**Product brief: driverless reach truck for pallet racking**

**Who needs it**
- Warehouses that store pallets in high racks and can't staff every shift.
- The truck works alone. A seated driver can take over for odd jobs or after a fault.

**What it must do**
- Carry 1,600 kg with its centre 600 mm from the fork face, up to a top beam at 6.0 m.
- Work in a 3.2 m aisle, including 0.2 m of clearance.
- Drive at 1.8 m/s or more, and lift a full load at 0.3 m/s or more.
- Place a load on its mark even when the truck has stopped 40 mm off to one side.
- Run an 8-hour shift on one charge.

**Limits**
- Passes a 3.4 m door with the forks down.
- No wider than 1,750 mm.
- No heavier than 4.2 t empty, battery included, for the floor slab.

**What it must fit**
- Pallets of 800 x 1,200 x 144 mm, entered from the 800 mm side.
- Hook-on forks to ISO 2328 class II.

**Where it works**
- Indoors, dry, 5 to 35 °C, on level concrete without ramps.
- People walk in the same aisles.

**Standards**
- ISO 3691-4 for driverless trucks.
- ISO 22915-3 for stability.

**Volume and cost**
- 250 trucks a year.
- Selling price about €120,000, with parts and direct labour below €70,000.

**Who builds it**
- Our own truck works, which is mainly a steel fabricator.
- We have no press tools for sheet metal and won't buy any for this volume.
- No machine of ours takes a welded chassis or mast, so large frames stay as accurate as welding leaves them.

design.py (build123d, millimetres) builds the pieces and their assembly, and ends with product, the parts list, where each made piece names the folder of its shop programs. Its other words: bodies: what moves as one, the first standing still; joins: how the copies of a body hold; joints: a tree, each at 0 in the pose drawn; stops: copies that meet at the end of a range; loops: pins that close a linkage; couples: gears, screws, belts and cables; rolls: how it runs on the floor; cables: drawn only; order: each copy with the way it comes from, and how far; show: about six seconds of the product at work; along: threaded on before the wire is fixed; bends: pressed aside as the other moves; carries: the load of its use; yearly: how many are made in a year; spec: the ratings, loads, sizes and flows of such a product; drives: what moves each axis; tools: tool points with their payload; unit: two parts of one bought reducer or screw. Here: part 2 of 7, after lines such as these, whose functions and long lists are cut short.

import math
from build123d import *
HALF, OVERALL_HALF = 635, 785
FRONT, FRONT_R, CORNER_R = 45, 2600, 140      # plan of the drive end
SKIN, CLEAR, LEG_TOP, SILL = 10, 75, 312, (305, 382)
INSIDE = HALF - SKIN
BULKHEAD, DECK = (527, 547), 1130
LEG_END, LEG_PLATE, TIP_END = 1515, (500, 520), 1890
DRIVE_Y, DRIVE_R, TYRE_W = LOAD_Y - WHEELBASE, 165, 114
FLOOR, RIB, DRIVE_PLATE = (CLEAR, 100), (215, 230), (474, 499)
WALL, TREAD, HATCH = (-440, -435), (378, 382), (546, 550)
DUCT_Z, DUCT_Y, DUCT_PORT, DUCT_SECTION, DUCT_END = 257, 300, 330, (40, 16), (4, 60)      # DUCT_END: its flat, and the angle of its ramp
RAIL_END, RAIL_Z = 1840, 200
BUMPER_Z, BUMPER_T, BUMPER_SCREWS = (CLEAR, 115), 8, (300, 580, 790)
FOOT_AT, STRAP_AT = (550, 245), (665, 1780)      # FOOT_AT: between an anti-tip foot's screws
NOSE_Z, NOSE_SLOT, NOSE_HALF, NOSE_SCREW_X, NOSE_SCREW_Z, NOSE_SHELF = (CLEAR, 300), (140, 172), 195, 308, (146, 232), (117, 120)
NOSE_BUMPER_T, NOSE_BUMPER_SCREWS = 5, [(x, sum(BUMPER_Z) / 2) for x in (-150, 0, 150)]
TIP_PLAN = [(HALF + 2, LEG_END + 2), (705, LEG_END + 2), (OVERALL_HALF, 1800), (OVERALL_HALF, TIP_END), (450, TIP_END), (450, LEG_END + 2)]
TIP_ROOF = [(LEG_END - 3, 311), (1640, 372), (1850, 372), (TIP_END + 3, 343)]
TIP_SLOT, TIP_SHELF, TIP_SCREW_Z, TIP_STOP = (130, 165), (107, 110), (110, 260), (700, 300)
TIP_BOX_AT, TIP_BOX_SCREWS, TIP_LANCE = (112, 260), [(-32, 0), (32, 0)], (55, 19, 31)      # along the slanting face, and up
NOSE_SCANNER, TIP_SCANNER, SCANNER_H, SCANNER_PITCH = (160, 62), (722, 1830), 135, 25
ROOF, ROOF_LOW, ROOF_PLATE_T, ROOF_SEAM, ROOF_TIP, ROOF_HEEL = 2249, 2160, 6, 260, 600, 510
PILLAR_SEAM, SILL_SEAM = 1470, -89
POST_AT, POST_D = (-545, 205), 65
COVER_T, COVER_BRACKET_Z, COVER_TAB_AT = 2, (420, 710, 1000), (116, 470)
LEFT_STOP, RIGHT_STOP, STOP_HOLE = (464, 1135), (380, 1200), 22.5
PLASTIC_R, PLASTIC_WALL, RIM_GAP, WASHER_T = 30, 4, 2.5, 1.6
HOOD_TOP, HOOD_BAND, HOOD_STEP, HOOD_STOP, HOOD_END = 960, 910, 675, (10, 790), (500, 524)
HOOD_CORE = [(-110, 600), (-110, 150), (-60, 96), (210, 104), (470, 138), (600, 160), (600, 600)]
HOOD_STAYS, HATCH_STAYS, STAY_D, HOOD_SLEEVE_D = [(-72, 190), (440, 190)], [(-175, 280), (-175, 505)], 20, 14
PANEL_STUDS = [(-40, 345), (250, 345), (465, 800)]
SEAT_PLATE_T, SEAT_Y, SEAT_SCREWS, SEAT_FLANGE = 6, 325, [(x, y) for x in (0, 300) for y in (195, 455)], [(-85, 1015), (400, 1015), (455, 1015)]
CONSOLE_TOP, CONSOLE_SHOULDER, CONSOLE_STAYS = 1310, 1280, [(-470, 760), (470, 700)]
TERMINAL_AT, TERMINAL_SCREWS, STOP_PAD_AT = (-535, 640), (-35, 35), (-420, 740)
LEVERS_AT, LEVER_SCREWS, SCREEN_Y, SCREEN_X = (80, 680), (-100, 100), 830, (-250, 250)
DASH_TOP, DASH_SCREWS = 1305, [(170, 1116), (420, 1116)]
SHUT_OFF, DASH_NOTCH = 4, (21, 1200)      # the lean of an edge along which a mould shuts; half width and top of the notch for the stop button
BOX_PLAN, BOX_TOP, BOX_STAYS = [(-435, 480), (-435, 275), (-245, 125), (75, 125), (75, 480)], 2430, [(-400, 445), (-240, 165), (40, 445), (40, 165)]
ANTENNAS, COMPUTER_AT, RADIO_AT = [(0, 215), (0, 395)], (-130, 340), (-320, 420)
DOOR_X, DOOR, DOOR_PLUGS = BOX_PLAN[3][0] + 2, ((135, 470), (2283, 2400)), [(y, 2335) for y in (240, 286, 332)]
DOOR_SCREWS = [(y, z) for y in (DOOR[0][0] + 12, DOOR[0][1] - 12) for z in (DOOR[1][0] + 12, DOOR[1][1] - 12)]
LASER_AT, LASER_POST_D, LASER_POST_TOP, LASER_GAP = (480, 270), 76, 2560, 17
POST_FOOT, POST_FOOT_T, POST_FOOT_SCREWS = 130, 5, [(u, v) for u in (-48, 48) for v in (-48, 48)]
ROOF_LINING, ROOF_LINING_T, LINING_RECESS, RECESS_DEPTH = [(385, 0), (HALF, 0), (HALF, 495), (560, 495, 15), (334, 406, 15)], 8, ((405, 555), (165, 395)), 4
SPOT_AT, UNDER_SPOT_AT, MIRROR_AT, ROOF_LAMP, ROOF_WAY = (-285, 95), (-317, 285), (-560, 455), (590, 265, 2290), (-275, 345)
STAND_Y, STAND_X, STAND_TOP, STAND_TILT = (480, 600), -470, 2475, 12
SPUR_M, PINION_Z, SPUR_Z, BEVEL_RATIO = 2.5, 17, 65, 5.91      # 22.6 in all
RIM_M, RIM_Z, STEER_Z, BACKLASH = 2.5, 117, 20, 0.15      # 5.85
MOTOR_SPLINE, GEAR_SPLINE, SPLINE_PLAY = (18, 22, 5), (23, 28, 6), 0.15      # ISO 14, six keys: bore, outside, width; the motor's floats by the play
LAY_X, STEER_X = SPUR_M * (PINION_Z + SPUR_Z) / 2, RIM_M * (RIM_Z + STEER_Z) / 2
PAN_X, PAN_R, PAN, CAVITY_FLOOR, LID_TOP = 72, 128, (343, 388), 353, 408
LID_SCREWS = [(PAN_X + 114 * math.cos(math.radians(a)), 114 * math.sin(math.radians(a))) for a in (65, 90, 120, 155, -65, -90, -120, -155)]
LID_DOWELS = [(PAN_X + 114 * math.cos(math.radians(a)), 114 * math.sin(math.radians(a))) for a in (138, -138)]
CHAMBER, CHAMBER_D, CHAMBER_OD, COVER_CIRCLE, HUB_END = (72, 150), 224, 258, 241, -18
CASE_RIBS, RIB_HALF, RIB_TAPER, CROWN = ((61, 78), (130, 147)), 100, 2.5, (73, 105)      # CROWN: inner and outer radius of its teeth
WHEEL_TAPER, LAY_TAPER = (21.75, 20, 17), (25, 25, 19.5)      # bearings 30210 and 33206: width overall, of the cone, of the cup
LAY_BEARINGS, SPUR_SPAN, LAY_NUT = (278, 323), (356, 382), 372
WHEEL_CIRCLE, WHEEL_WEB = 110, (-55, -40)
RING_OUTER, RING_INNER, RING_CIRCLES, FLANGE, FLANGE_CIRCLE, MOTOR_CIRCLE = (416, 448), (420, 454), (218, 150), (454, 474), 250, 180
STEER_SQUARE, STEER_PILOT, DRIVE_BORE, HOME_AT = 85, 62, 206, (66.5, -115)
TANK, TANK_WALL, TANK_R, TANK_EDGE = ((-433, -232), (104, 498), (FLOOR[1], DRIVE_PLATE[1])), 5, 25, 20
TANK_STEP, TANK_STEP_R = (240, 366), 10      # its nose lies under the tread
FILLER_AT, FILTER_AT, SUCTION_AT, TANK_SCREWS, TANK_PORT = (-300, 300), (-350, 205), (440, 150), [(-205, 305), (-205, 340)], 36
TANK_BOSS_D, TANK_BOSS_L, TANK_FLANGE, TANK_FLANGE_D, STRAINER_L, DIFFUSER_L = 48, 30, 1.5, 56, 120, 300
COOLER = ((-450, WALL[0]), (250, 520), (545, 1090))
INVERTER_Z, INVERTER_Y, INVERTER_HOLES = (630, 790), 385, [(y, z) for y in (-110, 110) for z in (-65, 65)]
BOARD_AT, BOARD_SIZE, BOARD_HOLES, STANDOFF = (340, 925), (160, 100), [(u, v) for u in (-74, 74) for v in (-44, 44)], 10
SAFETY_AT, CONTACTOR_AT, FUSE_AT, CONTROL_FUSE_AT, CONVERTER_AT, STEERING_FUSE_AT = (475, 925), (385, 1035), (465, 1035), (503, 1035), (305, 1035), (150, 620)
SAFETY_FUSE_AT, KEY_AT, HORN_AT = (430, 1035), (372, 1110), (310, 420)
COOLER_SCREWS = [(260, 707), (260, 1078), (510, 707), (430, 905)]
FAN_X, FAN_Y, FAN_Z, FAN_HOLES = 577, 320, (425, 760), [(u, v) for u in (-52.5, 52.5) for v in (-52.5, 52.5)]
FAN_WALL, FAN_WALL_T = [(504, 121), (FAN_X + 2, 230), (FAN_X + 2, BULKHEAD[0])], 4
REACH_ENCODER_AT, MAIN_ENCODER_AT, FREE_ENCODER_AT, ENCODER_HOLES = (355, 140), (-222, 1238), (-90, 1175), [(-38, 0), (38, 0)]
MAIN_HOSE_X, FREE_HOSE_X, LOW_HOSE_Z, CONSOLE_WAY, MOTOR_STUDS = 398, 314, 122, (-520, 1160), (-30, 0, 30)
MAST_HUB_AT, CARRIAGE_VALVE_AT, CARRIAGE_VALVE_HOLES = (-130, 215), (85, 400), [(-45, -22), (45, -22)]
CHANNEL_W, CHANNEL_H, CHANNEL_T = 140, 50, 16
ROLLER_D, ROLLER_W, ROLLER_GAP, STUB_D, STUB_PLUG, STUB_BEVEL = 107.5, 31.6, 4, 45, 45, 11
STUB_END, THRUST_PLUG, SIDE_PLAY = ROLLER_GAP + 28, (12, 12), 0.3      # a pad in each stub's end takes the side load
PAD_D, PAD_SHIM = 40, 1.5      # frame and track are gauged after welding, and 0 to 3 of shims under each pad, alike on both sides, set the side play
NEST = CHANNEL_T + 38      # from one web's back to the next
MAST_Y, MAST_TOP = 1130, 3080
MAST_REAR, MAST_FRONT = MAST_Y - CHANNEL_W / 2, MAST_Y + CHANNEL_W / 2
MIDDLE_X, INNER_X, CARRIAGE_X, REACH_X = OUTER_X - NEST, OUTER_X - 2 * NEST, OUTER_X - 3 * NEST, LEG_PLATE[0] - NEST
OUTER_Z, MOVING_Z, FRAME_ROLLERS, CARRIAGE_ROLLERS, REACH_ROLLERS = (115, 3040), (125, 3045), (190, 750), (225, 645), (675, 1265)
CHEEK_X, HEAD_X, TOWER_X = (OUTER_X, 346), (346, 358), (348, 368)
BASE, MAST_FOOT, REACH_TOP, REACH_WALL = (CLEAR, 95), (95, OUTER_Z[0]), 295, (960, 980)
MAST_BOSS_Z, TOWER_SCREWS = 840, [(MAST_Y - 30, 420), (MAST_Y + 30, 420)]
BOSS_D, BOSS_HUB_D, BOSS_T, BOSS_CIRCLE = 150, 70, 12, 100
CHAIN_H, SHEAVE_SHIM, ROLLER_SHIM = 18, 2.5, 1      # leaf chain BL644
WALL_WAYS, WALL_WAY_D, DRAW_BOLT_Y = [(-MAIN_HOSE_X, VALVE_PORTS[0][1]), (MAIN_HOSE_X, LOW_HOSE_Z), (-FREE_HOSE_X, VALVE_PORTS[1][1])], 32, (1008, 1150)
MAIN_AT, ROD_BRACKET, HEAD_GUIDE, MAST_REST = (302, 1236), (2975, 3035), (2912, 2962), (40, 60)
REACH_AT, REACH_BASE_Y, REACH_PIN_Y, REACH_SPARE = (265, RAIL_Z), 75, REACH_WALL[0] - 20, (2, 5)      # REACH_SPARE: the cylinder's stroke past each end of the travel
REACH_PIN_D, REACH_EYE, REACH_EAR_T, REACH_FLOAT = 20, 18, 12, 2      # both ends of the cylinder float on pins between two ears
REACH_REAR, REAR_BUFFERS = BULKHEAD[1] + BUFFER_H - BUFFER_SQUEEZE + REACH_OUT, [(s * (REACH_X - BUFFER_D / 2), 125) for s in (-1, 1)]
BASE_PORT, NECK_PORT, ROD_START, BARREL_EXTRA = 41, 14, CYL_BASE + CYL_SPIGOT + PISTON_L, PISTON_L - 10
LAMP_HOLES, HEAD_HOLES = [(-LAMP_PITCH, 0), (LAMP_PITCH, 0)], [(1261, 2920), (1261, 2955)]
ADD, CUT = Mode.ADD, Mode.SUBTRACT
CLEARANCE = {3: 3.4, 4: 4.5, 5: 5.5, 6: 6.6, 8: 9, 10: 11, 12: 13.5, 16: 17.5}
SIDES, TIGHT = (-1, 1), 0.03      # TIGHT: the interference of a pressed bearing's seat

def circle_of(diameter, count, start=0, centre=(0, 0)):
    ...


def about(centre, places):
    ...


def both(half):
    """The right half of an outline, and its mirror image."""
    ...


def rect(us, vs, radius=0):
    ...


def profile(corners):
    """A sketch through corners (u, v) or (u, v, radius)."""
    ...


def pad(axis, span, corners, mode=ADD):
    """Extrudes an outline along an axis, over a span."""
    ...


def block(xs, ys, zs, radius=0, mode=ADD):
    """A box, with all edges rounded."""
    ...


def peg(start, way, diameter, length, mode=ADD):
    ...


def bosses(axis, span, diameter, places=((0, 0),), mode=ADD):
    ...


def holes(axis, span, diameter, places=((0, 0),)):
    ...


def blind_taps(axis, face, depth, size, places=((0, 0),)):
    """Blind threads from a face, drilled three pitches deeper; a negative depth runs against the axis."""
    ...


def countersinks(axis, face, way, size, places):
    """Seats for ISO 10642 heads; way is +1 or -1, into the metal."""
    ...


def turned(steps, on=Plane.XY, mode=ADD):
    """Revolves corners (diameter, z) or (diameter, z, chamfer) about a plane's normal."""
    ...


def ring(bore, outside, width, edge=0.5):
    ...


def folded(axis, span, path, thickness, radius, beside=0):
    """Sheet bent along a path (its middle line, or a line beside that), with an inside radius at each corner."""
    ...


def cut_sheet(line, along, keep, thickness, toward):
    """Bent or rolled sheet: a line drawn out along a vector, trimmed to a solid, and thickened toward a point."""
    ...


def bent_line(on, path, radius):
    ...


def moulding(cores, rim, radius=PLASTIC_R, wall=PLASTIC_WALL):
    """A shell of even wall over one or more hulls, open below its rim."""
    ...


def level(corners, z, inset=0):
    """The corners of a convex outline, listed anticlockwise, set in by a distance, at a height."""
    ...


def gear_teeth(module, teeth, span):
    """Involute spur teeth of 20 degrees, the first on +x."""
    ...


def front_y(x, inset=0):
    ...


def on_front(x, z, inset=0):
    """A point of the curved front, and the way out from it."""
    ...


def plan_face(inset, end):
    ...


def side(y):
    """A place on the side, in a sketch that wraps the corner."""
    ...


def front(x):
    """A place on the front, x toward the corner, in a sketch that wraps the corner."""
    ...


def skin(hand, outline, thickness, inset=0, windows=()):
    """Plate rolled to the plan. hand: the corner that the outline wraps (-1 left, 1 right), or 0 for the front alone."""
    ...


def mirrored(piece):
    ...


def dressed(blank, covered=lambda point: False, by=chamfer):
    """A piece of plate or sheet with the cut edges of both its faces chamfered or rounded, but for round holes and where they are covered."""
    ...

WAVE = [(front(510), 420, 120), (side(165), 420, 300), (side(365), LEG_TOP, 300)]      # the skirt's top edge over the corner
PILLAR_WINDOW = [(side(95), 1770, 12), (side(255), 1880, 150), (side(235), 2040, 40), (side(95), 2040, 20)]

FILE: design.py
def cut_fan_wall():
    """It ends the motor room under the hood, so that its fan draws air from below, past the motors and out through the panel's slots."""
    with BuildPart() as p:
        span = (FAN_X, FAN_X + FAN_WALL_T)
        folded("z", (DRIVE_PLATE[1], HOOD_TOP - 1), FAN_WALL, FAN_WALL_T, 4)
        holes("x", span, 114, [(FAN_Y, FAN_Z[1])])
        holes("x", span, 4, about((FAN_Y, FAN_Z[1]), FAN_HOLES))
        pad("x", span, rect((275, 295), (DRIVE_PLATE[1] - 10, DRIVE_PLATE[1] + 16), 6), CUT)      # way for the stop button's cable
    return p.part


def make_fan_wall():
    return dressed(cut_fan_wall())


def cut_box_front():
    with BuildPart() as p:
        folded("z", (ROOF, BOX_TOP - 2), BOX_PLAN[:4], 2, 2)
        pad("x", (-440, -430), rect((310, 380), (ROOF + 6, ROOF + 46), 8), CUT)      # cable entry
    return p.part


def make_box_front():
    return dressed(cut_box_front())


def cut_box_back():
    with BuildPart() as p:
        folded("z", (ROOF, BOX_TOP - 2), [(BOX_PLAN[3][0] + 1, BOX_PLAN[3][1] - 1), (BOX_PLAN[4][0] + 1, BOX_PLAN[4][1] + 1), (BOX_PLAN[0][0] - 1, BOX_PLAN[0][1] + 1)], 2, 2)
        span, (left, low), (right, high) = (BOX_PLAN[3][0], DOOR_X), DOOR_SCREWS[0], DOOR_SCREWS[-1]
        holes("x", span, 16, [(LASER_AT[1], ROOF + 16)])
        pad("x", span, rect((left + 12, right - 12), (low, high), 8), CUT)
        holes("x", span, CLEARANCE[6], DOOR_SCREWS)
    return p.part


def make_box_back():
    return dressed(cut_box_back())


def cut_box_door():
    with BuildPart() as p:
        span = (DOOR_X, DOOR_X + 2)
        pad("x", span, rect(*DOOR, 8))
        holes("x", span, CLEARANCE[6], DOOR_SCREWS)
        holes("x", span, 20, DOOR_PLUGS)
    return p.part


def make_box_door():
    return dressed(cut_box_door())


def cut_box_lid():
    with BuildPart() as p:
        span = (BOX_TOP - 2, BOX_TOP)
        pad("z", span, [(x, y, 3) for x, y, _ in level(BOX_PLAN, 0, -3)])
        holes("z", span, CLEARANCE[6], BOX_STAYS + ANTENNAS)
        holes("z", span, 8, [(x - 25, y) for x, y in ANTENNAS])
    return p.part


def make_box_lid():
    return dressed(cut_box_lid())


def make_laser_post():
    with BuildPart() as p:
        bosses("z", (0, LASER_POST_TOP - ROOF), LASER_POST_D)
        holes("z", (0, LASER_POST_TOP - ROOF), LASER_POST_D - 6)
        holes("x", (-LASER_POST_D, 0), 14, [(0, 16)])
    return p.part


def make_post_foot():
    with BuildPart() as p:
        span, half = (0, POST_FOOT_T), POST_FOOT / 2
        pad("z", span, rect((-half, half), (-half, half), 10))
        holes("z", span, LASER_POST_D + 0.4)
        holes("z", span, CLEARANCE[6], POST_FOOT_SCREWS)
    return p.part


LASER_STUDS, LASER_SCREWS = circle_of(140, 3, -90), [(-30, 0), (30, 0)]


def make_post_flange():
    with BuildPart() as p:
        pad("z", (0, 8), rect((-78, 78), (-85, 70), 30))
        holes("z", (0, 8), 6, LASER_STUDS)
        holes("z", (0, 8), 30)
    return p.part


def make_laser_plate():
    with BuildPart() as p:
        pad("z", (0, 8), rect((-78, 78), (-85, 70), 30))
        holes("z", (0, 8), CLEARANCE[6], LASER_STUDS + LASER_SCREWS)
    return p.part


def make_laser_spacer():
    with BuildPart() as p:
        ring(6.6, 14, LASER_GAP)
    return p.part


def make_lamp_plate():
    with BuildPart() as p:
        pad("x", (0, 4), [(-68, ROOF - ROOF_LAMP[2]), (68, ROOF - ROOF_LAMP[2]), (68, 32, 15), (-68, 32, 15)])
        holes("x", (0, 4), CLEARANCE[4], LAMP_HOLES)
        holes("x", (0, 4), 10)
    return p.part


STAND = Plane((STAND_X, sum(STAND_Y) / 2, STAND_TOP), x_dir=Vector(1, 0, 0).rotate(Axis.Y, -STAND_TILT), z_dir=Vector(0, 0, 1).rotate(Axis.Y, -STAND_TILT))


def make_scanner_stand():
    with BuildPart() as p:
        tip = STAND.from_local_coords((-150, 0))
        folded("y", STAND_Y, [(STAND_X, ROOF), (STAND_X, STAND_TOP), (tip.X, tip.Z)], 4, 5)
        for v in (-SCANNER_PITCH, SCANNER_PITCH):
            peg(STAND.from_local_coords((-90, v, -3)), STAND.z_dir, CLEARANCE[5], 6, CUT)
        peg(STAND.from_local_coords((-27, 0, -3)), STAND.z_dir, CLEARANCE[6], 6, CUT)
    return p.part


# ==== Covers ====================================================================================
def cut_left_cover():
    with BuildPart() as p:
        wave = [(u, z + 2, r) for u, z, r in WAVE]
        skin(-1, [(front(429), SILL[0] + 2), (front(434), SILL[0] + 2), *wave, (side(919), LEG_TOP + 2), (side(870), 975, 100), (side(918), 1025, 40), (side(900), 1215, 90),
                  (side(640), 1270, 1500), (side(400), 1293, 1500), (front(545), 1285, 130), (front(480), 960, 1500), (front(429), 480, 2000)], COVER_T)
        span = (-HALF, COVER_T - HALF)
        holes("x", span, STOP_HOLE, [LEFT_STOP])
        for k, start in enumerate((262, 262, 262, 262, 268, 290, 325)):      # vent slots
            z = 476 - 18.5 * k
            pad("x", span, rect((start, 402), (z - 4, z + 4), 3.5), CUT)
    return p.part


def make_left_cover():
    return dressed(cut_left_cover(), by=fillet)


def make_cover_bracket():
    """An angle inside the left cover."""
    with BuildPart() as p:
        folded("z", (-25, 25), [(1, 28), (1, 1), (36, 1)], 2, 2)
        holes("y", (0, 2), CLEARANCE[6], [(24 - COVER_T, 0)])
    return p.part


def make_cover_tab():
    """It holds the left cover's front edge to the footwell wall."""
    with BuildPart() as p:
        span, (y, z) = (WALL[0] - 6, WALL[0]), COVER_TAB_AT
        root = front_y(span[0], COVER_T)
        pad("x", span, [(root, z - 30), (y + 14, z - 14, 8), (y + 14, z + 14, 8), (root, z + 30)])
        holes("x", span, 6, [COVER_TAB_AT])
    return p.part


def cut_right_bumper():
    with BuildPart() as p:
        skin(1, rect((front(335), side(835)), BUMPER_Z), BUMPER_T, inset=-BUMPER_T)
        holes("x", (HALF, HALF + BUMPER_T), CLEARANCE[8], [(y, sum(BUMPER_Z) / 2) for y in BUMPER_SCREWS])
    return p.part


def make_right_bumper():
    return dressed(cut_right_bumper())


def make_left_bumper():
    return mirrored(make_right_bumper())


def nose_flange(x, lift):
    """A point on the flat that touches the curved front at the nose's screws, lifted off it."""
    point, out = on_front(NOSE_SCREW_X, 0)
    place = point + out * lift + Vector(-out.Y, out.X) * (x - NOSE_SCREW_X)
    return place.X, place.Y


def nose_plan(t):
    return [(NOSE_HALF, t / 2), nose_flange(282, t / 2), nose_flange(330, t / 2)]


def cut_nose():
    with BuildPart() as p:
        half = nose_plan(3)
        folded("z", NOSE_Z, [(-x, y) for x, y in reversed(half)] + half, 3, 4)
        slant = (Vector(*half[1]) - Vector(*half[0])).normalized()
        end, across = Vector(*half[1]) - slant * 14, Vector(-slant.Y, slant.X) * 10
        pad("z", NOSE_SLOT, both([(end.X - across.X, -10), tuple(end - across)[:2], tuple(end + across)[:2]]), CUT)
        pad("y", (0, 3), rect((NOSE_SCANNER[0] - 25, NOSE_SCANNER[0] + 18), (195, 235), 6), CUT)      # for the scanner's display
        holes("y", (0, 3), CLEARANCE[6], NOSE_BUMPER_SCREWS)
        for hand in SIDES:
            for z in NOSE_SCREW_Z:
                point, out = on_front(hand * NOSE_SCREW_X, z)
                peg(point - out, out, CLEARANCE[8], 5, CUT)
    return p.part


def make_nose():
    return dressed(cut_nose())


def cut_nose_bumper():
    with BuildPart() as p:
        half = nose_plan(3)
        folded("z", BUMPER_Z, [(-x, y) for x, y in reversed(half)] + half, NOSE_BUMPER_T, 7, beside=-(3 + NOSE_BUMPER_T) / 2)
        holes("y", (-NOSE_BUMPER_T, 0), CLEARANCE[6], NOSE_BUMPER_SCREWS)
    return p.part


def make_nose_bumper():
    return dressed(cut_nose_bumper())


def nose_fill(span):
    (x0, y0), (x1, y1), _ = nose_plan(3)
    slope = (y1 - y0) / (x1 - x0)
    lift = 1.5 * math.hypot(1, slope)
    pad("z", span, both([(x0 - (lift - 1.5) / slope, 3, 5), (x1 - 12, y1 - 12 * slope + lift), (x1 - 12, 80)]))
    holes("z", span, 2 * FRONT_R + 1, [(0, FRONT + FRONT_R)])


def cut_nose_lid():
    with BuildPart() as p:
        nose_fill((NOSE_Z[1] - 3, NOSE_Z[1]))
    return p.part


def make_nose_lid():
    return dressed(cut_nose_lid())


def cut_nose_shelf():
    with BuildPart() as p:
        nose_fill(NOSE_SHELF)
        bosses("z", NOSE_SHELF, 90, [NOSE_SCANNER])
        holes("z", NOSE_SHELF, CLEARANCE[5], about(NOSE_SCANNER, [(-SCANNER_PITCH, 0), (SCANNER_PITCH, 0)]))
    return p.part


def make_nose_shelf():
    on_skirt = lambda point: point.Y > FRONT
    return dressed(cut_nose_shelf(), on_skirt)


def tip_face(hand):
    """On the slanting outside of a leg's tip, between the junction box's screws: y is up, z out."""
    heel, toe = (Vector(hand * x, y) for x, y in TIP_PLAN[1:3])
    slant = (toe - heel).normalized()
    return Plane(heel + slant * TIP_BOX_AT[0] + Vector(0, 0, TIP_BOX_AT[1]), x_dir=slant * hand, z_dir=(hand * slant.Y, -hand * slant.X, 0))


def cut_tip_wall():
    with BuildPart() as p:
        keep = pad("x", (400, 800), [*TIP_ROOF[:1], *[(y, z, 6) for y, z in TIP_ROOF[1:3]], TIP_ROOF[3], (TIP_ROOF[3][0], 85), (TIP_ROOF[0][0], 85)], Mode.PRIVATE)
        slant = (Vector(*TIP_PLAN[2]) - Vector(*TIP_PLAN[1])).normalized()
        start, across = Vector(*TIP_PLAN[1]) + slant * 45, Vector(-slant.Y, slant.X) * 30
        keep -= pad("z", TIP_SLOT, [tuple(start + across)[:2], tuple(start - across)[:2], (800, 1700), (800, 1900), (640, 1900)], Mode.PRIVATE)
        keep -= pad("x", (440, 460), rect((1500, RAIL_END + 5), (80, 400)), Mode.PRIVATE)
        keep -= pad("x", (440, 460), rect((1500, RAIL_END + 22), (80, RAIL_Z + 60)), Mode.PRIVATE)      # clears the reach roller
        cut_sheet(bent_line(Plane.XY, TIP_PLAN, 7), (0, 0, 400), keep, 3, (650, 1700, 200))
        holes("y", (TIP_END - 3, TIP_END), CLEARANCE[8], [(sum(LEG_PLATE) / 2, z) for z in TIP_SCREW_Z])
        holes("y", (TIP_END - 3, TIP_END), STOP_HOLE, [TIP_STOP])
        pad("y", (LEG_END + 2, LEG_END + 5), rect((HALF - 5, HALF + 16), (DUCT_Z - 12, DUCT_Z + 12), 3), CUT)
        pad("x", (OVERALL_HALF - 3, OVERALL_HALF), rect((1830, 1860), (195, 235), 5), CUT)      # for the scanner's display
        half, low, high = TIP_LANCE
        extrude(tip_face(1) * profile(both([(half, low), (half, high), (half - 4, high), (half - 4, low + 4)])), 4, both=True, mode=CUT)
        for place in TIP_BOX_SCREWS:
            peg(tip_face(1).from_local_coords(place), -tip_face(1).z_dir, CLEARANCE[8], 3, CUT)
    return p.part


def make_right_tip_wall():
    under_lid = lambda point: point.Z > LEG_TOP + 15 or point.Z > TIP_ROOF[0][1] and point.Y < TIP_PLAN[0][1] + 10 and point.X > HALF + 3
    return dressed(cut_tip_wall(), under_lid)


def cut_tip_cheek():
    """It closes the housing over the reach rail."""
    with BuildPart() as p:
        (y0, z0), (y1, z1) = TIP_ROOF[:2]
        start, foot = TIP_PLAN[-1][1], RAIL_Z + 75
        pad("x", (0, 3), [(start, foot), (RAIL_END + 5, foot), (RAIL_END + 5, z1), (y1, z1, 6), (start, z0 + (z1 - z0) * (start - y0) / (y1 - y0))])
    return p.part


def make_tip_cheek():
    return dressed(cut_tip_cheek())


def make_left_tip_wall():
    return mirrored(make_right_tip_wall())


def cut_right_tip_lid():
    with BuildPart() as p:
        keep = pad("z", (0, 400), [(x, y, 7) for x, y in TIP_PLAN[1:]], Mode.PRIVATE)
        cut_sheet(bent_line(Plane.YZ.offset(400), TIP_ROOF, 6), (400, 0, 0), keep, 3, (600, 1750, 2000))
    return p.part


def make_right_tip_lid():
    return dressed(cut_right_tip_lid())


def make_left_tip_lid():
    return mirrored(make_right_tip_lid())


def make_tip_shelf():
    with BuildPart() as p:
        x, y = OVERALL_HALF - 3, TIP_END - 3
        pad("z", (-1.5, 1.5), [(645, 1760, 10), (x - 13, 1760), (x, 1808), (x, y, 5), (645, y)])
        holes("z", (-2, 2), CLEARANCE[5], about(TIP_SCANNER, [(-SCANNER_PITCH, 0), (SCANNER_PITCH, 0)]))
        holes("z", (-2, 2), CLEARANCE[6], [STRAP_AT])
    return p.part


def hood_cores():
    foot = HATCH[1] - 50
    return [level(HOOD_CORE, foot) + level(HOOD_CORE, HOOD_STEP - PLASTIC_R, 8),
            level(HOOD_CORE, foot, 6) + level(HOOD_CORE, HOOD_BAND - PLASTIC_R, 23),
            level(HOOD_CORE, foot, 9) + level(HOOD_CORE, HOOD_TOP - PLASTIC_R, 28.5)]


def hood_stop_seat():
    """Where the stop button sits on the hood's front facet, and the way out."""
    low, high = hood_cores()[1][:len(HOOD_CORE)], hood_cores()[1][len(HOOD_CORE):]
    a, b, c = Vector(low[2]), Vector(low[3]), Vector(high[2])
    out = (b - a).cross(c - a).normalized()
    x, z = HOOD_STOP
    return Vector(x, a.Y + (PLASTIC_R - out.X * (x - a.X) - out.Z * (z - a.Z)) / out.Y, z), out


def make_motor_hood():
    """It is open toward the bulkhead and the fan wall, so it comes off past the motors and under the steering arm."""
    with BuildPart() as p:
        moulding(hood_cores(), HATCH[1] + RIM_GAP)
        block((-HALF, HOOD_END[0]), (0, HOOD_END[1]), (0, DECK), mode=Mode.INTERSECT)
        holes("z", (HOOD_TOP - 10, HOOD_TOP), HOOD_SLEEVE_D + 0.5, HOOD_STAYS)
        point, out = hood_stop_seat()
        peg(point + out, -out, STOP_HOLE, 8, CUT)
    return p.part


BADGE = (66, 648, 62)


def make_hood_panel():
    with BuildPart() as p:
        x, z, r = BADGE
        skin(0, [(SILL_SEAM, 325), (500, 325), (500, 900), (405, 900, 10), (290, HOOD_STEP - 5, 110), (x + r + 15, HOOD_STEP - 5, 25), (x + r - 22, z + r + 6, 45),
                 (x - r + 22, z + r + 6, 45), (x - r - 15, HOOD_STEP, 25), (SILL_SEAM, HOOD_STEP, 10)], 3, inset=SKIN)
        for x, z in PANEL_STUDS:
            point, out = on_front(x, z)
            peg(point, -out, 11, SKIN + 5, CUT)      # it goes over the studs and grows in heat, so its lock nuts are run down snug only
    return p.part


def make_badge():
    with BuildPart() as p:
        x, z, r = BADGE
        skin(0, rect((x - r, x + r), (z - r, z + r), r - 1), 3, inset=SKIN - 3)
    return p.part


def make_pillar_lining():
    with BuildPart() as p:
        skin(1, [(front(520), 1440), (side(466), 1440), (side(297), ROOF_LOW + 8, 85), (side(ROOF_HEEL - 45), ROOF_LOW + 8, 10), (side(ROOF_HEEL - 25), 2225, 8),
                 (front(400), 2225, 15), (front(400), 2150, 15), (front(528), 2132, 80)], 3, inset=SKIN, windows=[PILLAR_WINDOW])
    return p.part


def make_roof_lining():
    with BuildPart() as p:
        extrude(Pos(0, 0, ROOF_LOW) * plan_face(SKIN + 3, ROOF_HEEL), ROOF_LINING_T, dir=(0, 0, 1))
        pad("z", (ROOF_LOW, ROOF_LOW + ROOF_LINING_T), ROOF_LINING, Mode.INTERSECT)
        pad("z", (ROOF_LOW, ROOF_LOW + RECESS_DEPTH), rect(*LINING_RECESS, 10), CUT)
    return p.part


def make_lower_lining():
    with BuildPart() as p:
        skin(1, [(front(452), 905), (side(512), 905), (side(512), 1320, 20), (side(484), 1338, 30), (side(466), 1438), (front(519), 1438)], 3, inset=SKIN)
        holes("x", (INSIDE - 3, INSIDE), 50, [RIGHT_STOP])
    return p.part


def console_cores():
    foot, r = DECK - 40, PLASTIC_R
    deck = [(-599, 560), (592, 560), (592, 873), (-599, 873)]
    crown = [(-380, 570), (380, 570), (430, 864), (-430, 864)]
    return [level(deck, foot) + level(deck, DECK + 30, 4) + level([(-570, 570), (565, 570), (565, 790), (-570, 790)], CONSOLE_SHOULDER - r),
            level(crown, foot) + level([(-310, 590), (310, 590), (340, 854), (-340, 854)], CONSOLE_TOP - r)]


def make_console():
    with BuildPart() as p:
        moulding(console_cores(), DECK + RIM_GAP)
        holes("z", (CONSOLE_SHOULDER - 10, CONSOLE_SHOULDER), CLEARANCE[6], CONSOLE_STAYS + about(TERMINAL_AT, [(0, v) for v in TERMINAL_SCREWS]))
        holes("z", (CONSOLE_TOP - 10, CONSOLE_TOP), CLEARANCE[6], about(LEVERS_AT, [(u, 0) for u in LEVER_SCREWS]) + [(x, SCREEN_Y - 20) for x in SCREEN_X])
        holes("z", (CONSOLE_SHOULDER - 10, CONSOLE_TOP), 20, [TERMINAL_AT, LEVERS_AT])
        holes("z", (CONSOLE_SHOULDER - 10, CONSOLE_SHOULDER), STOP_HOLE, [STOP_PAD_AT])
        holes("y", (520, 545), 20, [CONSOLE_WAY])      # way for the cable
    return p.part


def dash_core():
    x = WALL[1] - PLASTIC_R
    plan = [(-601, 496), (-601, 235), (-585, 178), (-545, 141), (-495, 130), (x, 124), (x, 496)]
    return level(plan, DECK - 5) + level(plan, DECK + 45, 1) + level([(-590, 496), (-590, 250), (-560, 190), (x, 175), (x, 496)], DASH_TOP - PLASTIC_R, 3)


def dash_seam(side):
    """The plane that ends the dash (1) or the cowl (-1); their moulds shut on it."""
    return Plane((0, POST_AT[1] + side / 2, DASH_TOP), x_dir=(1, 0, 0), z_dir=Vector(0, side, 0).rotate(Axis.X, SHUT_OFF))


def dash_notch(foot):
    """The outline of the notch that clears the stop button, down to a height."""
    y, (half, top) = LEFT_STOP[0], DASH_NOTCH
    wide = half + (top - foot) * math.tan(math.radians(SHUT_OFF))
    return [(y - wide, foot), (y + wide, foot), (y + half, top, 18), (y - half, top, 18)]


def dash(side):
    """The grey top of the electrics bay, moulded in two halves that meet round the post."""
    moulding([dash_core()], DECK, wall=3)
    holes("z", (DECK, 1400), POST_D + 2, [POST_AT])
    pad("x", (-HALF, -595), dash_notch(DECK), CUT)
    x = WALL[1]
    for y, z in DASH_SCREWS:
        lug = pad("y", (y - 16, y + 16), [(x - 2, DECK), (x, DECK), (x + 0.3, z - 10), (x + 2.7, z - 10), (x + 3, DECK), (x - 2, DECK + 8)], Mode.PRIVATE)
        add(lug & pad("x", (x - 2, x + 3), [(y - 12, z - 10, 5), (y + 12, z - 10, 5), (y + 16, DECK), (y + 15, DECK + 8), (y - 15, DECK + 8), (y - 16, DECK)], Mode.PRIVATE))
    split(bisect_by=dash_seam(side))


def make_dash():
    with BuildPart() as p:
        dash(1)
        holes("y", (515, 530), 20, [CONSOLE_WAY])      # way for the cable
        holes("x", (WALL[1], WALL[1] + 3), CLEARANCE[5], DASH_SCREWS[1:])
    return p.part


def make_post_cowl():
    with BuildPart() as p:
        dash(-1)
        holes("x", (WALL[1], WALL[1] + 3), CLEARANCE[5], DASH_SCREWS[:1])
    return p.part


def make_screen():
    with BuildPart() as p:
        pad("y", (0, 6), both([(420, CONSOLE_TOP + 3, 10), (385, 1390, 150), (240, 1520, 70)]))
        holes("y", (0, 6), CLEARANCE[6], [(x, CONSOLE_TOP + 22) for x in SCREEN_X])
    return p.part


def make_screen_bracket():
    with BuildPart() as p:
        folded("x", (-30, 30), [(-34, 1.5), (-1.5, 1.5), (-1.5, 36)], 3, 3)
        holes("z", (0, 3), CLEARANCE[6], [(0, -20)])
        holes("y", (-3, 0), CLEARANCE[6], [(0, 22)])
    return p.part


PEDALS_AT = (-375, 390)

def cut_hatch():
    with BuildPart() as p:
        pad("z", HATCH, [(WALL[1] + 1, 228), (-224, 228), (-99, 63), (-71, 63), (-142, 139), (-142, BULKHEAD[0] - 1), (WALL[1] + 1, BULKHEAD[0] - 1)])
        holes("z", HATCH, CLEARANCE[6], HATCH_STAYS + about(PEDALS_AT, [(0, -80), (0, 80)]))
        holes("z", HATCH, 16, [PEDALS_AT])
    return p.part


def make_hatch():
    return dressed(cut_hatch())


def make_floor_mat():
    with BuildPart() as p:
        pad("z", (0, 4), rect((PEDALS_AT[0] + 55, -188), (232, BULKHEAD[0] - 4), 8))
    return p.part


def make_step_mat():
    with BuildPart() as p:
        pad("z", (0, 4), [(-428, 98, 8), (-118, 68, 8), (-232, 224, 8), (-428, 224, 8)])
    return p.part


def cut_seat_plate():
    with BuildPart() as p:
        z, y = HOOD_TOP + SEAT_PLATE_T / 2, BULKHEAD[0] - SEAT_PLATE_T / 2
        span, end = (HOOD_TOP, HOOD_TOP + SEAT_PLATE_T), FAN_X + FAN_WALL_T
        folded("x", (-105, end), [(150, z), (y, z), (y, 1040)], SEAT_PLATE_T, 8)
        pad("z", span, [(525, 150), (end, 150), (end, FAN_WALL[1][1])], CUT)
        holes("z", span, CLEARANCE[8], HOOD_STAYS)
        holes("z", span, CLEARANCE[6], SEAT_SCREWS)
        countersinks("z", HOOD_TOP, 1, 6, SEAT_SCREWS)
        holes("y", (y - 3, y + 3), CLEARANCE[8], SEAT_FLANGE)
    return p.part


def make_seat_plate():
    return dressed(cut_seat_plate())


# ==== Drive unit =====================================================================
WHEEL_AXIS = Plane((0, 0, DRIVE_R), x_dir=(0, 1, 0), z_dir=(1, 0, 0))
WHEEL_SEAT, LAY_BORE, SPIGOT_L = (90 - TIGHT, 17), 62, 13
SEAL_LEAD, SEAL_LEAD_ANGLE, SEAL_DEPTH, SEAL_GROOVE = 3, 20, 7, (CHAMBER_D - 4.6, 4)      # lead-in and groove of the cover's O-ring, ISO 3601-2
CLIP_D, CLIP_T = 65, 2      # circlips DIN 472 62: the layshaft's two cups bear on them
LAY_CLIPS = (LAY_BEARINGS[0] + LAY_TAPER[0], LAY_BEARINGS[1] - CLIP_T)
NEEDLE, NEEDLE_D, JOURNAL_D = (CAVITY_FLOOR - 12, CAVITY_FLOOR), 37, 30      # a closed drawn cup BK3012 carries the motor pinion's lower end
LID_TAP, DOWEL_DEPTH, COVER_TAP, COVER_SCREWS = 24, 16, 20, circle_of(COVER_CIRCLE, 8, 22.5, (0, DRIVE_R))


def case_body(stock=0):
    """The outside of the gear case, with stock on its three faces."""
    turned([(0, HUB_END - stock), (118, HUB_END - stock), (118, 18, 4), (212, 54, 3), (222, 62, 3), (CHAMBER_OD, 63, 3), (CHAMBER_OD, CHAMBER[1] + stock), (0, CHAMBER[1] + stock)], WHEEL_AXIS)
    pan = Solid.make_cylinder(PAN_R, PAN[1] + stock, Plane((PAN_X, 0, 0)))
    add(pan & pad("x", (-PAN_R, 2 * PAN_R), [(0, PAN[0] - 3), (140, PAN[0] + 2), (140, LID_TOP), (-140, LID_TOP), (-140, PAN[0] + 2)], Mode.PRIVATE))
    bosses("z", (DRIVE_R + 60, PAN[0] + 2), 84, [(LAY_X, 0)])
    for a, b in CASE_RIBS:      # they lead the wheel's load from the chamber to the walls of the pan
        pad("z", (DRIVE_R + 60, PAN[0] + 2), [(a, 0), (a + RIB_TAPER, -RIB_HALF, 4), (b - RIB_TAPER, -RIB_HALF, 4), (b, 0), (b - RIB_TAPER, RIB_HALF, 4), (a + RIB_TAPER, RIB_HALF, 4)])


def case_core(prints, mode):
    """The cored room of the gear case, drawn out past its three faces."""
    turned([(0, HUB_END - prints), (80, HUB_END - prints), (80, 22), (196, 66), (CHAMBER_D - 6, CHAMBER[0], 3), (CHAMBER_D - 6, CHAMBER[1] + prints), (0, CHAMBER[1] + prints)], WHEEL_AXIS, mode)
    bosses("z", (CAVITY_FLOOR, PAN[1] + prints), 174, [(LAY_X, 0)], mode)
    bosses("z", (CAVITY_FLOOR, PAN[1] + prints), 60, [(2, 0)], mode)
    bosses("z", (DRIVE_R, PAN[1]), 52, [(LAY_X, 0)], mode)


def seal_lead():
    """Corners (radius, z from the face, rounding) of the cone that leads the cover's O-ring into its seat."""
    seat = CHAMBER_D / 2
    return [(seat + SEAL_LEAD * math.tan(math.radians(SEAL_LEAD_ANGLE)), 0, 0.5), (seat, -SEAL_LEAD, 2)]


def make_gear_case():
    """Origin on the steering axis, at the floor. The casting parts on y = 0."""
    with BuildPart() as p:
        case_body()
        case_core(0, CUT)
        holes("x", (HUB_END, WHEEL_SEAT[1]), WHEEL_SEAT[0], [(0, DRIVE_R)])
        seat = profile([(0, 1), (CHAMBER_D / 2 + 3, 1), (CHAMBER_D / 2 + 3, 0), *seal_lead(), (CHAMBER_D / 2, -SPIGOT_L), (0, -SPIGOT_L)])
        revolve(Plane((CHAMBER[1], 0, DRIVE_R), x_dir=(0, 1, 0), z_dir=(0, 0, -1)) * seat, Axis(WHEEL_AXIS.origin, WHEEL_AXIS.z_dir), mode=CUT)
        holes("z", (DRIVE_R, PAN[1]), LAY_BORE, [(LAY_X, 0)])
        holes("z", (PAN[0] - 5, CAVITY_FLOOR), NEEDLE_D - TIGHT)
        for z in LAY_CLIPS:
            holes("z", (z, z + CLIP_T), CLIP_D, [(LAY_X, 0)])
        blind_taps("z", PAN[1], -LID_TAP, 10, LID_SCREWS)
        holes("z", (PAN[1] - DOWEL_DEPTH, PAN[1]), 8, LID_DOWELS)
        blind_taps("x", CHAMBER[1], -COVER_TAP, 8, COVER_SCREWS)
    return p.part


LID_PILOT, LID_BORES, LID_DOWEL_D = 189.92, (62, 72 - TIGHT), 8.03      # for the gear rim, a bearing 6207, and a slip fit on the dowels


def lid_plan(span):
    bosses("z", span, 2 * PAN_R, [(PAN_X, 0)])
    bosses("z", span, 250)


def make_gear_lid():
    with BuildPart() as p:
        span = (PAN[1], LID_TOP)
        lid_plan(span)
        bosses("z", (LID_TOP, LID_TOP + 5), LID_PILOT)
        holes("z", (PAN[1], LID_TOP + 5), LID_BORES[0])
        holes("z", (PAN[1] + 3, LID_TOP + 5), LID_BORES[1])
        holes("z", (PAN[1], LID_TOP + 5), CLEARANCE[10], LID_SCREWS)
        holes("z", (LID_TOP - 11, LID_TOP + 5), 18, LID_SCREWS)
        holes("z", (PAN[1], LID_TOP + 5), LID_DOWEL_D, LID_DOWELS)
        holes("z", span, 10, circle_of(RING_CIRCLES[0], 8, 22.5))
        holes("z", span, 12, [BREATHER_AT])
    return p.part


BREATHER_AT = (160, -45)


def make_gear_cover():
    """Its axis is the wheel's; z is the distance from the steering axis."""
    with BuildPart() as p:
        face, spigot, (root, width) = CHAMBER[1], CHAMBER_D - 0.08, SEAL_GROOVE
        end, (low, high) = face - SPIGOT_L + 1, (face - SEAL_DEPTH + s * width / 2 for s in SIDES)
        turned([(80, end), (spigot, end, 1), (spigot, low), (root, low), (root, high), (spigot, high),
                (spigot, face), (CHAMBER_OD, face), (CHAMBER_OD, face + 12, 3), (112, face + 12), (112, face + 38, 1), (WHEEL_SEAT[0], face + 38, 1), (WHEEL_SEAT[0], face - 4), (80, face - 4)])
        holes("z", (face, face + 12), CLEARANCE[8], circle_of(COVER_CIRCLE, 8, 22.5))
        holes("z", (end, face + 12), 12, [DRAIN_AT])      # M12 x 1.5
    return p.part


CROWN_HUB, WHEEL_KEY, WHEEL_THREAD, DRAIN_AT = (25, 138), (27, 137), (170, 183), (0, -96)      # thread M50 x 1.5
WHEEL_SHOULDER, WHEEL_NUT = WHEEL_SEAT[1] - WHEEL_TAPER[0], CHAMBER[1] - 4 + WHEEL_TAPER[0]
CONE_SEAT_D, CONE_SEAT_END = 50 + TIGHT, WHEEL_SHOULDER + WHEEL_TAPER[1]      # the bearing cone beside the wheel is pressed on
WHEEL_BOLTS = circle_of(WHEEL_CIRCLE, 8, 90)


def make_wheel_shaft():
    with BuildPart() as p:
        turned([(0, WHEEL_WEB[0] + 2), (59.9, WHEEL_WEB[0] + 2, 1), (59.9, WHEEL_WEB[1]), (140, WHEEL_WEB[1], 1), (140, -22, 1), (65, -22), (65, WHEEL_SHOULDER, 1),
                (CONE_SEAT_D, WHEEL_SHOULDER), (CONE_SEAT_D, CONE_SEAT_END), (50, CONE_SEAT_END + 1),
                (50, WHEEL_NUT - 1), (47.7, WHEEL_NUT - 1), (47.7, WHEEL_THREAD[0]), (50, WHEEL_THREAD[0]), (50, WHEEL_THREAD[1], 1), (0, WHEEL_THREAD[1])])
        holes("z", (WHEEL_WEB[1], -22), 12, WHEEL_BOLTS)
        pad("y", (19.5, 26), rect((-7, 7), WHEEL_KEY, 6.99), CUT)      # keyseat for DIN 6885 14 x 9
    return p.part


def make_wheel_spacer():
    """One each side of the crown wheel, faced to suit: they set the mesh and the bearings' preload."""
    with BuildPart() as p:
        ring(50.2, 60, CROWN_HUB[0] - WHEEL_SHOULDER - WHEEL_TAPER[1])
    return p.part


def make_bearing_spacer():
    """Between the layshaft's cones, faced to suit: it sets their preload when the nut is tight."""
    with BuildPart() as p:
        ring(30.2, 38, LAY_BEARINGS[1] - LAY_BEARINGS[0] - LAY_TAPER[1])
    return p.part


def spline_outline(spline, play=0):
    half = spline[2] / 2 - play
    root, tip = (math.sqrt((d / 2 - play) ** 2 - half ** 2) for d in spline[:2])
    return [tuple(Vector(*c).rotate(Axis.Z, 60 * k))[:2] for k in range(6) for c in ((root, -half), (tip, -half), (tip, half), (root, half))]


def splined_bore(spline, span):
    holes("z", span, spline[0])
    pad("z", span, spline_outline(spline), CUT)


SPUR_HUB = (LAY_BEARINGS[1] + LAY_TAPER[0], LAY_NUT)


def make_spur_wheel():
    with BuildPart() as p:
        gear_teeth(SPUR_M, SPUR_Z, SPUR_SPAN)
        bosses("z", (SPUR_HUB[0], SPUR_SPAN[0]), 42)
        holes("z", (LAY_NUT, SPUR_SPAN[1]), 48)      # for the nut and its socket
        splined_bore(GEAR_SPLINE, SPUR_HUB)
        holes("z", SPUR_SPAN, 24, circle_of(96, 6, 30))
    return p.part


PINION_SPAN, PINION_FOOT, PINION_TOP, PINION_SEAT = (355, 385), NEEDLE[0] + 3, 414, 35.015      # m5, for a bearing 6207 with C4 play, as both its rings are pressed


def make_motor_pinion():
    with BuildPart() as p:
        gear_teeth(SPUR_M, PINION_Z, PINION_SPAN)
        turned([(0, PINION_SPAN[1]), (PINION_SEAT, PINION_SPAN[1]), (PINION_SEAT, LID_TOP), (33, LID_TOP), (33, LID_TOP + 1.6), (35, LID_TOP + 1.6), (35, PINION_TOP, 0.8), (0, PINION_TOP)])
        turned([(0, PINION_FOOT), (JOURNAL_D, PINION_FOOT, 1), (JOURNAL_D, PINION_SPAN[0]), (0, PINION_SPAN[0])])      # the needles run on it
        splined_bore(MOTOR_SPLINE, (PINION_FOOT, PINION_TOP))
    return p.part


STEER_SPAN, STEER_HUB = (411, 443), (418.5, 443)


def make_steering_pinion():
    with BuildPart() as p:
        gear_teeth(RIM_M, STEER_Z, STEER_SPAN)
        holes("z", (STEER_SPAN[0], STEER_HUB[0]), 30)      # for the washer and screw that hold it on
        splined_bore(GEAR_SPLINE, STEER_HUB)
    return p.part


RIM_BORES = (190, 250.1)      # on the lid's pilot, and round the slewing ring
HOME_HOLE_D = 12      # as wide as the home sensor's face


def make_gear_rim():
    with BuildPart() as p:
        span = (LID_TOP, LID_TOP + 32)
        gear_teeth(RIM_M, RIM_Z, span)
        holes("z", span, RIM_BORES[0])
        holes("z", (RING_OUTER[0], span[1]), RIM_BORES[1])
        holes("z", span, CLEARANCE[10], circle_of(RING_CIRCLES[0], 8, 22.5))
        holes("z", (span[1] - 6, span[1]), HOME_HOLE_D, [HOME_AT])      # the home sensor finds straight ahead by it
    return p.part


def make_motor_flange():
    with BuildPart() as p:
        turned([(70, FLANGE[0] - 5), (119.94, FLANGE[0] - 5, 1), (119.94, FLANGE[0]), (286, FLANGE[0], 1), (286, FLANGE[1], 1), (DRIVE_BORE - 0.5, FLANGE[1]), (DRIVE_BORE - 0.5, FLANGE[1] + 6, 1),
                (110.05, FLANGE[1] + 6, 0.5), (110.05, FLANGE[1]), (70, FLANGE[1])])
        holes("z", FLANGE, 12, circle_of(FLANGE_CIRCLE, 6, 30))
        holes("z", FLANGE, CLEARANCE[12], [HOME_AT])
        holes("z", (FLANGE[0], FLANGE[1] + 6), CLEARANCE[10], circle_of(RING_CIRCLES[1], 8, 22.5))
        holes("z", (FLANGE[1] - 5, FLANGE[1] + 6), 18, circle_of(RING_CIRCLES[1], 8, 22.5))
        holes("z", (FLANGE[0], FLANGE[1] + 6), 8, circle_of(MOTOR_CIRCLE, 4, 45))
    return p.part


ARMATURE_SCREWS = circle_of(150, 3, 90)
DRIVE_HUB, LOAD_HUB, LOAD_WEB = (60, 220, 232, 260), (81, 200, 240), (20, 92)      # diameters from the bore out to the tyre's seat, which has a lead-in


def make_drive_hub():
    with BuildPart() as p:
        half, (bore, root, mouth, seat) = TYRE_W / 2, DRIVE_HUB
        turned([(bore, WHEEL_WEB[0]), (200, WHEEL_WEB[0]), (204, -half), (seat - 4, -half, 1), (seat - 4, 16 - half), (seat, 20 - half), (seat, half, 1.5), (mouth, half, 1),
                (root, WHEEL_WEB[1]), (bore, WHEEL_WEB[1], 1)])
        holes("z", WHEEL_WEB, CLEARANCE[12], WHEEL_BOLTS)
    return p.part


def make_load_hub():
    """z from the leg plate's outer face."""
    with BuildPart() as p:
        (bore, recess, seat), (low, high), bearing_seat = LOAD_HUB, LOAD_WEB, 90 - TIGHT
        turned([(recess, 6), (seat - 4, 6, 1), (seat - 4, 22), (seat, 26), (seat, 106, 1.5), (recess, 106), (recess, high), (bearing_seat, high, 0.5), (bearing_seat, high - 20), (bore, high - 20),
                (bore, low + 20), (bearing_seat, low + 20), (bearing_seat, low, 0.5), (recess, low)])
        blind_taps("z", low, 18, 8, ARMATURE_SCREWS)
    return p.part


def make_axle_sleeve():
    with BuildPart() as p:
        ring(50.2, 60, 32)
    return p.part


def make_axle_washer():
    with BuildPart() as p:
        ring(CLEARANCE[12], 60, 8)
    return p.part


def tank_body(inset=0):
    """The tank's outside, or the room a wall's thickness inside it."""
    (left, right), (front, back), (low, high) = ((a + inset, b - inset) for a, b in TANK)
    y, z, r = TANK_STEP[0] + inset, TANK_STEP[1] - inset, TANK_R - inset
    with BuildPart(mode=Mode.PRIVATE) as p:
        pad("x", (left, right), [(front, low, r), (back, low, r), (back, high, r), (y, high, r), (y, z, TANK_STEP_R + inset), (front, z, r)])
        fillet(p.faces().filter_by(Axis.X).edges(), TANK_EDGE - inset)
    return p.part


def make_oil_tank():
    """Rotation-moulded, 25 litres."""
    outside, room = tank_body(), tank_body(TANK_WALL)
    with BuildPart() as p:
        add(outside)
        add(room, mode=CUT)
        for axis, (_, face), place in zip("xyz", TANK, (SUCTION_AT, FILTER_AT, FILLER_AT)):
            holes(axis, (face - TANK_WALL, face), TANK_BOSS_D, [place])
    return p.part


def make_tank_boss():
    """Spin-welded into the tank's wall; z from the wall's outside."""
    with BuildPart() as p:
        turned([(TANK_PORT, -TANK_BOSS_L), (TANK_BOSS_D, -TANK_BOSS_L, 1), (TANK_BOSS_D, 0), (TANK_FLANGE_D, 0), (TANK_FLANGE_D, TANK_FLANGE), (TANK_PORT, TANK_FLANGE)])
    return p.part


def make_tank_clamp():
    with BuildPart() as p:
        pad("z", (0, 5), rect((-342, -191), (258, 354), 8))
        holes("z", (0, 5), CLEARANCE[8], TANK_SCREWS)
        holes("z", (0, 5), TANK_FLANGE_D + 2, [FILLER_AT])
    return p.part


def make_cooling_plate():
    with BuildPart() as p:
        xs, ys, zs = COOLER
        pad("x", xs, rect(ys, zs, 6))
        holes("x", xs, CLEARANCE[5], COOLER_SCREWS)
        holes("x", xs, 6, [(INVERTER_Y + y, z + v) for z in INVERTER_Z for y, v in INVERTER_HOLES])
        holes("x", xs, 3, about(BOARD_AT, BOARD_HOLES))
        holes("x", xs, 5, [place for at in PANEL_UNITS for place in about(at, UNIT_HOLES)])
    return p.part


PANEL_UNITS, UNIT_HOLES = [SAFETY_AT, CONTACTOR_AT, FUSE_AT, CONTROL_FUSE_AT, CONVERTER_AT, SAFETY_FUSE_AT], [(0, -45), (0, 45)]


def make_controller_board():
    with BuildPart() as p:
        pad("z", (0, 1.6), rect((-BOARD_SIZE[0] / 2, BOARD_SIZE[0] / 2), (-BOARD_SIZE[1] / 2, BOARD_SIZE[1] / 2)))
        holes("z", (0, 1.6), 3.2, BOARD_HOLES)
    return p.part


# ==== Reach carriage ============================================================================
def make_roller_stub():
    """Its plug goes through the plate. The bevel is welded full from the back, and ground flush in the uprights."""
    with BuildPart() as p:
        shoulder, seat = ROLLER_GAP - ROLLER_SHIM, ROLLER_GAP + 23      # shims set the roller in its track
        turned([(0, -CHANNEL_T), (STUB_PLUG - 0.2, -CHANNEL_T, STUB_BEVEL), (STUB_PLUG - 0.2, 0), (58, 0), (58, shoulder), (STUB_D, shoulder), (STUB_D, seat), (42.5, seat), (42.5, seat + 1.85),
                (STUB_D, seat + 1.85), (STUB_D, STUB_END, 0.8), (0, STUB_END)])
        holes("z", (STUB_END - THRUST_PLUG[1] - 1, STUB_END), THRUST_PLUG[0])
    return p.part


def make_thrust_pad():
    """It slides on the next channel's web; its plug goes through the shims and holds them."""
    with BuildPart() as p:
        plug, face = THRUST_PLUG[0] + 0.08, NEST - CHANNEL_T - SIDE_PLAY - STUB_END - PAD_SHIM
        turned([(0, -THRUST_PLUG[1]), (plug, -THRUST_PLUG[1], 1), (plug, 0), (PAD_D, 0), (PAD_D, face, 1), (0, face)])
    return p.part


def cut_reach_base():
    with BuildPart() as p:
        pad("z", BASE, both([(REACH_X, REACH_REAR), (REACH_X, MAST_FRONT - 5)]))
    return p.part


def make_reach_base():
    return dressed(cut_reach_base())


def cut_reach_side():
    with BuildPart() as p:
        pad("x", (0, 25), [(REACH_REAR, BASE[1]), (1305, BASE[1]), (1305, REACH_TOP, 50), (REACH_REAR, REACH_TOP, 30)])
        holes("x", (0, 25), STUB_PLUG, [(y, RAIL_Z) for y in REACH_ROLLERS])
    return p.part


def make_reach_side():
    return dressed(cut_reach_side())


def cut_reach_wall():
    with BuildPart() as p:
        pad("y", REACH_WALL, rect((25 - REACH_X, REACH_X - 25), (BASE[1], REACH_TOP)))
        holes("y", REACH_WALL, WALL_WAY_D, WALL_WAYS)
        pad("y", REACH_WALL, rect((286, 344), (229, 276), 10), CUT)      # way for the hoses
        holes("y", REACH_WALL, 12, [(MAIN_ENCODER_AT[0], LOW_HOSE_Z)])
        holes("y", REACH_WALL, 5, about(MAST_HUB_AT, [place[::-1] for place in UNIT_HOLES]))
    return p.part


def make_reach_wall():
    return dressed(cut_reach_wall())


def make_rod_ear():
    """One each side of the reach cylinder's rod, on the reach wall."""
    with BuildPart() as p:
        span, nose, (low, high) = (0, REACH_EAR_T), REACH_PIN_Y - REACH_EYE, (RAIL_Z - 20, RAIL_Z + 20)
        pad("x", span, [(REACH_WALL[0], low), (REACH_WALL[0], high), (nose, high, REACH_EYE), (nose, low, REACH_EYE)])
        holes("x", span, REACH_PIN_D + 0.3, [(REACH_PIN_Y, RAIL_Z)])
    return p.part


def cut_tower():
    """The plate on each side that the mast is screwed to."""
    with BuildPart() as p:
        span = (0, TOWER_X[1] - TOWER_X[0])
        pad("x", span, [(REACH_WALL[1], BASE[1]), (1270, BASE[1]), (1270, 640, 100), (MAST_Y + 88, 720, 100), (MAST_Y + 88, MAST_BOSS_Z + 88, 87),
                        (MAST_Y - 88, MAST_BOSS_Z + 88, 87), (MAST_Y - 88, 720, 100), (REACH_WALL[1], 640, 100)])
        holes("x", span, CLEARANCE[16], tower_screws())
        holes("x", span, 36, [(MAIN_AT[1], MAST_FOOT[1] + BASE_PORT)])      # for the main cylinder's hose
    return p.part


def make_tower():
    return dressed(cut_tower())


def tower_screws():
    return TOWER_SCREWS + about((MAST_Y, MAST_BOSS_Z), [(0, 0), *circle_of(BOSS_CIRCLE, 3, 90)])


def make_tower_gusset():
    """A bolt is stowed in its far hole. Through the battery's eye and in the near one, it lets the reach draw the battery out."""
    with BuildPart() as p:
        width = REACH_X - 25 - TOWER_X[1]
        pad("z", (0, 20), rect((0, width), (REACH_WALL[1], 1200)))
        holes("z", (0, 20), 16, [(width / 2, y) for y in DRAW_BOLT_Y])
    return p.part
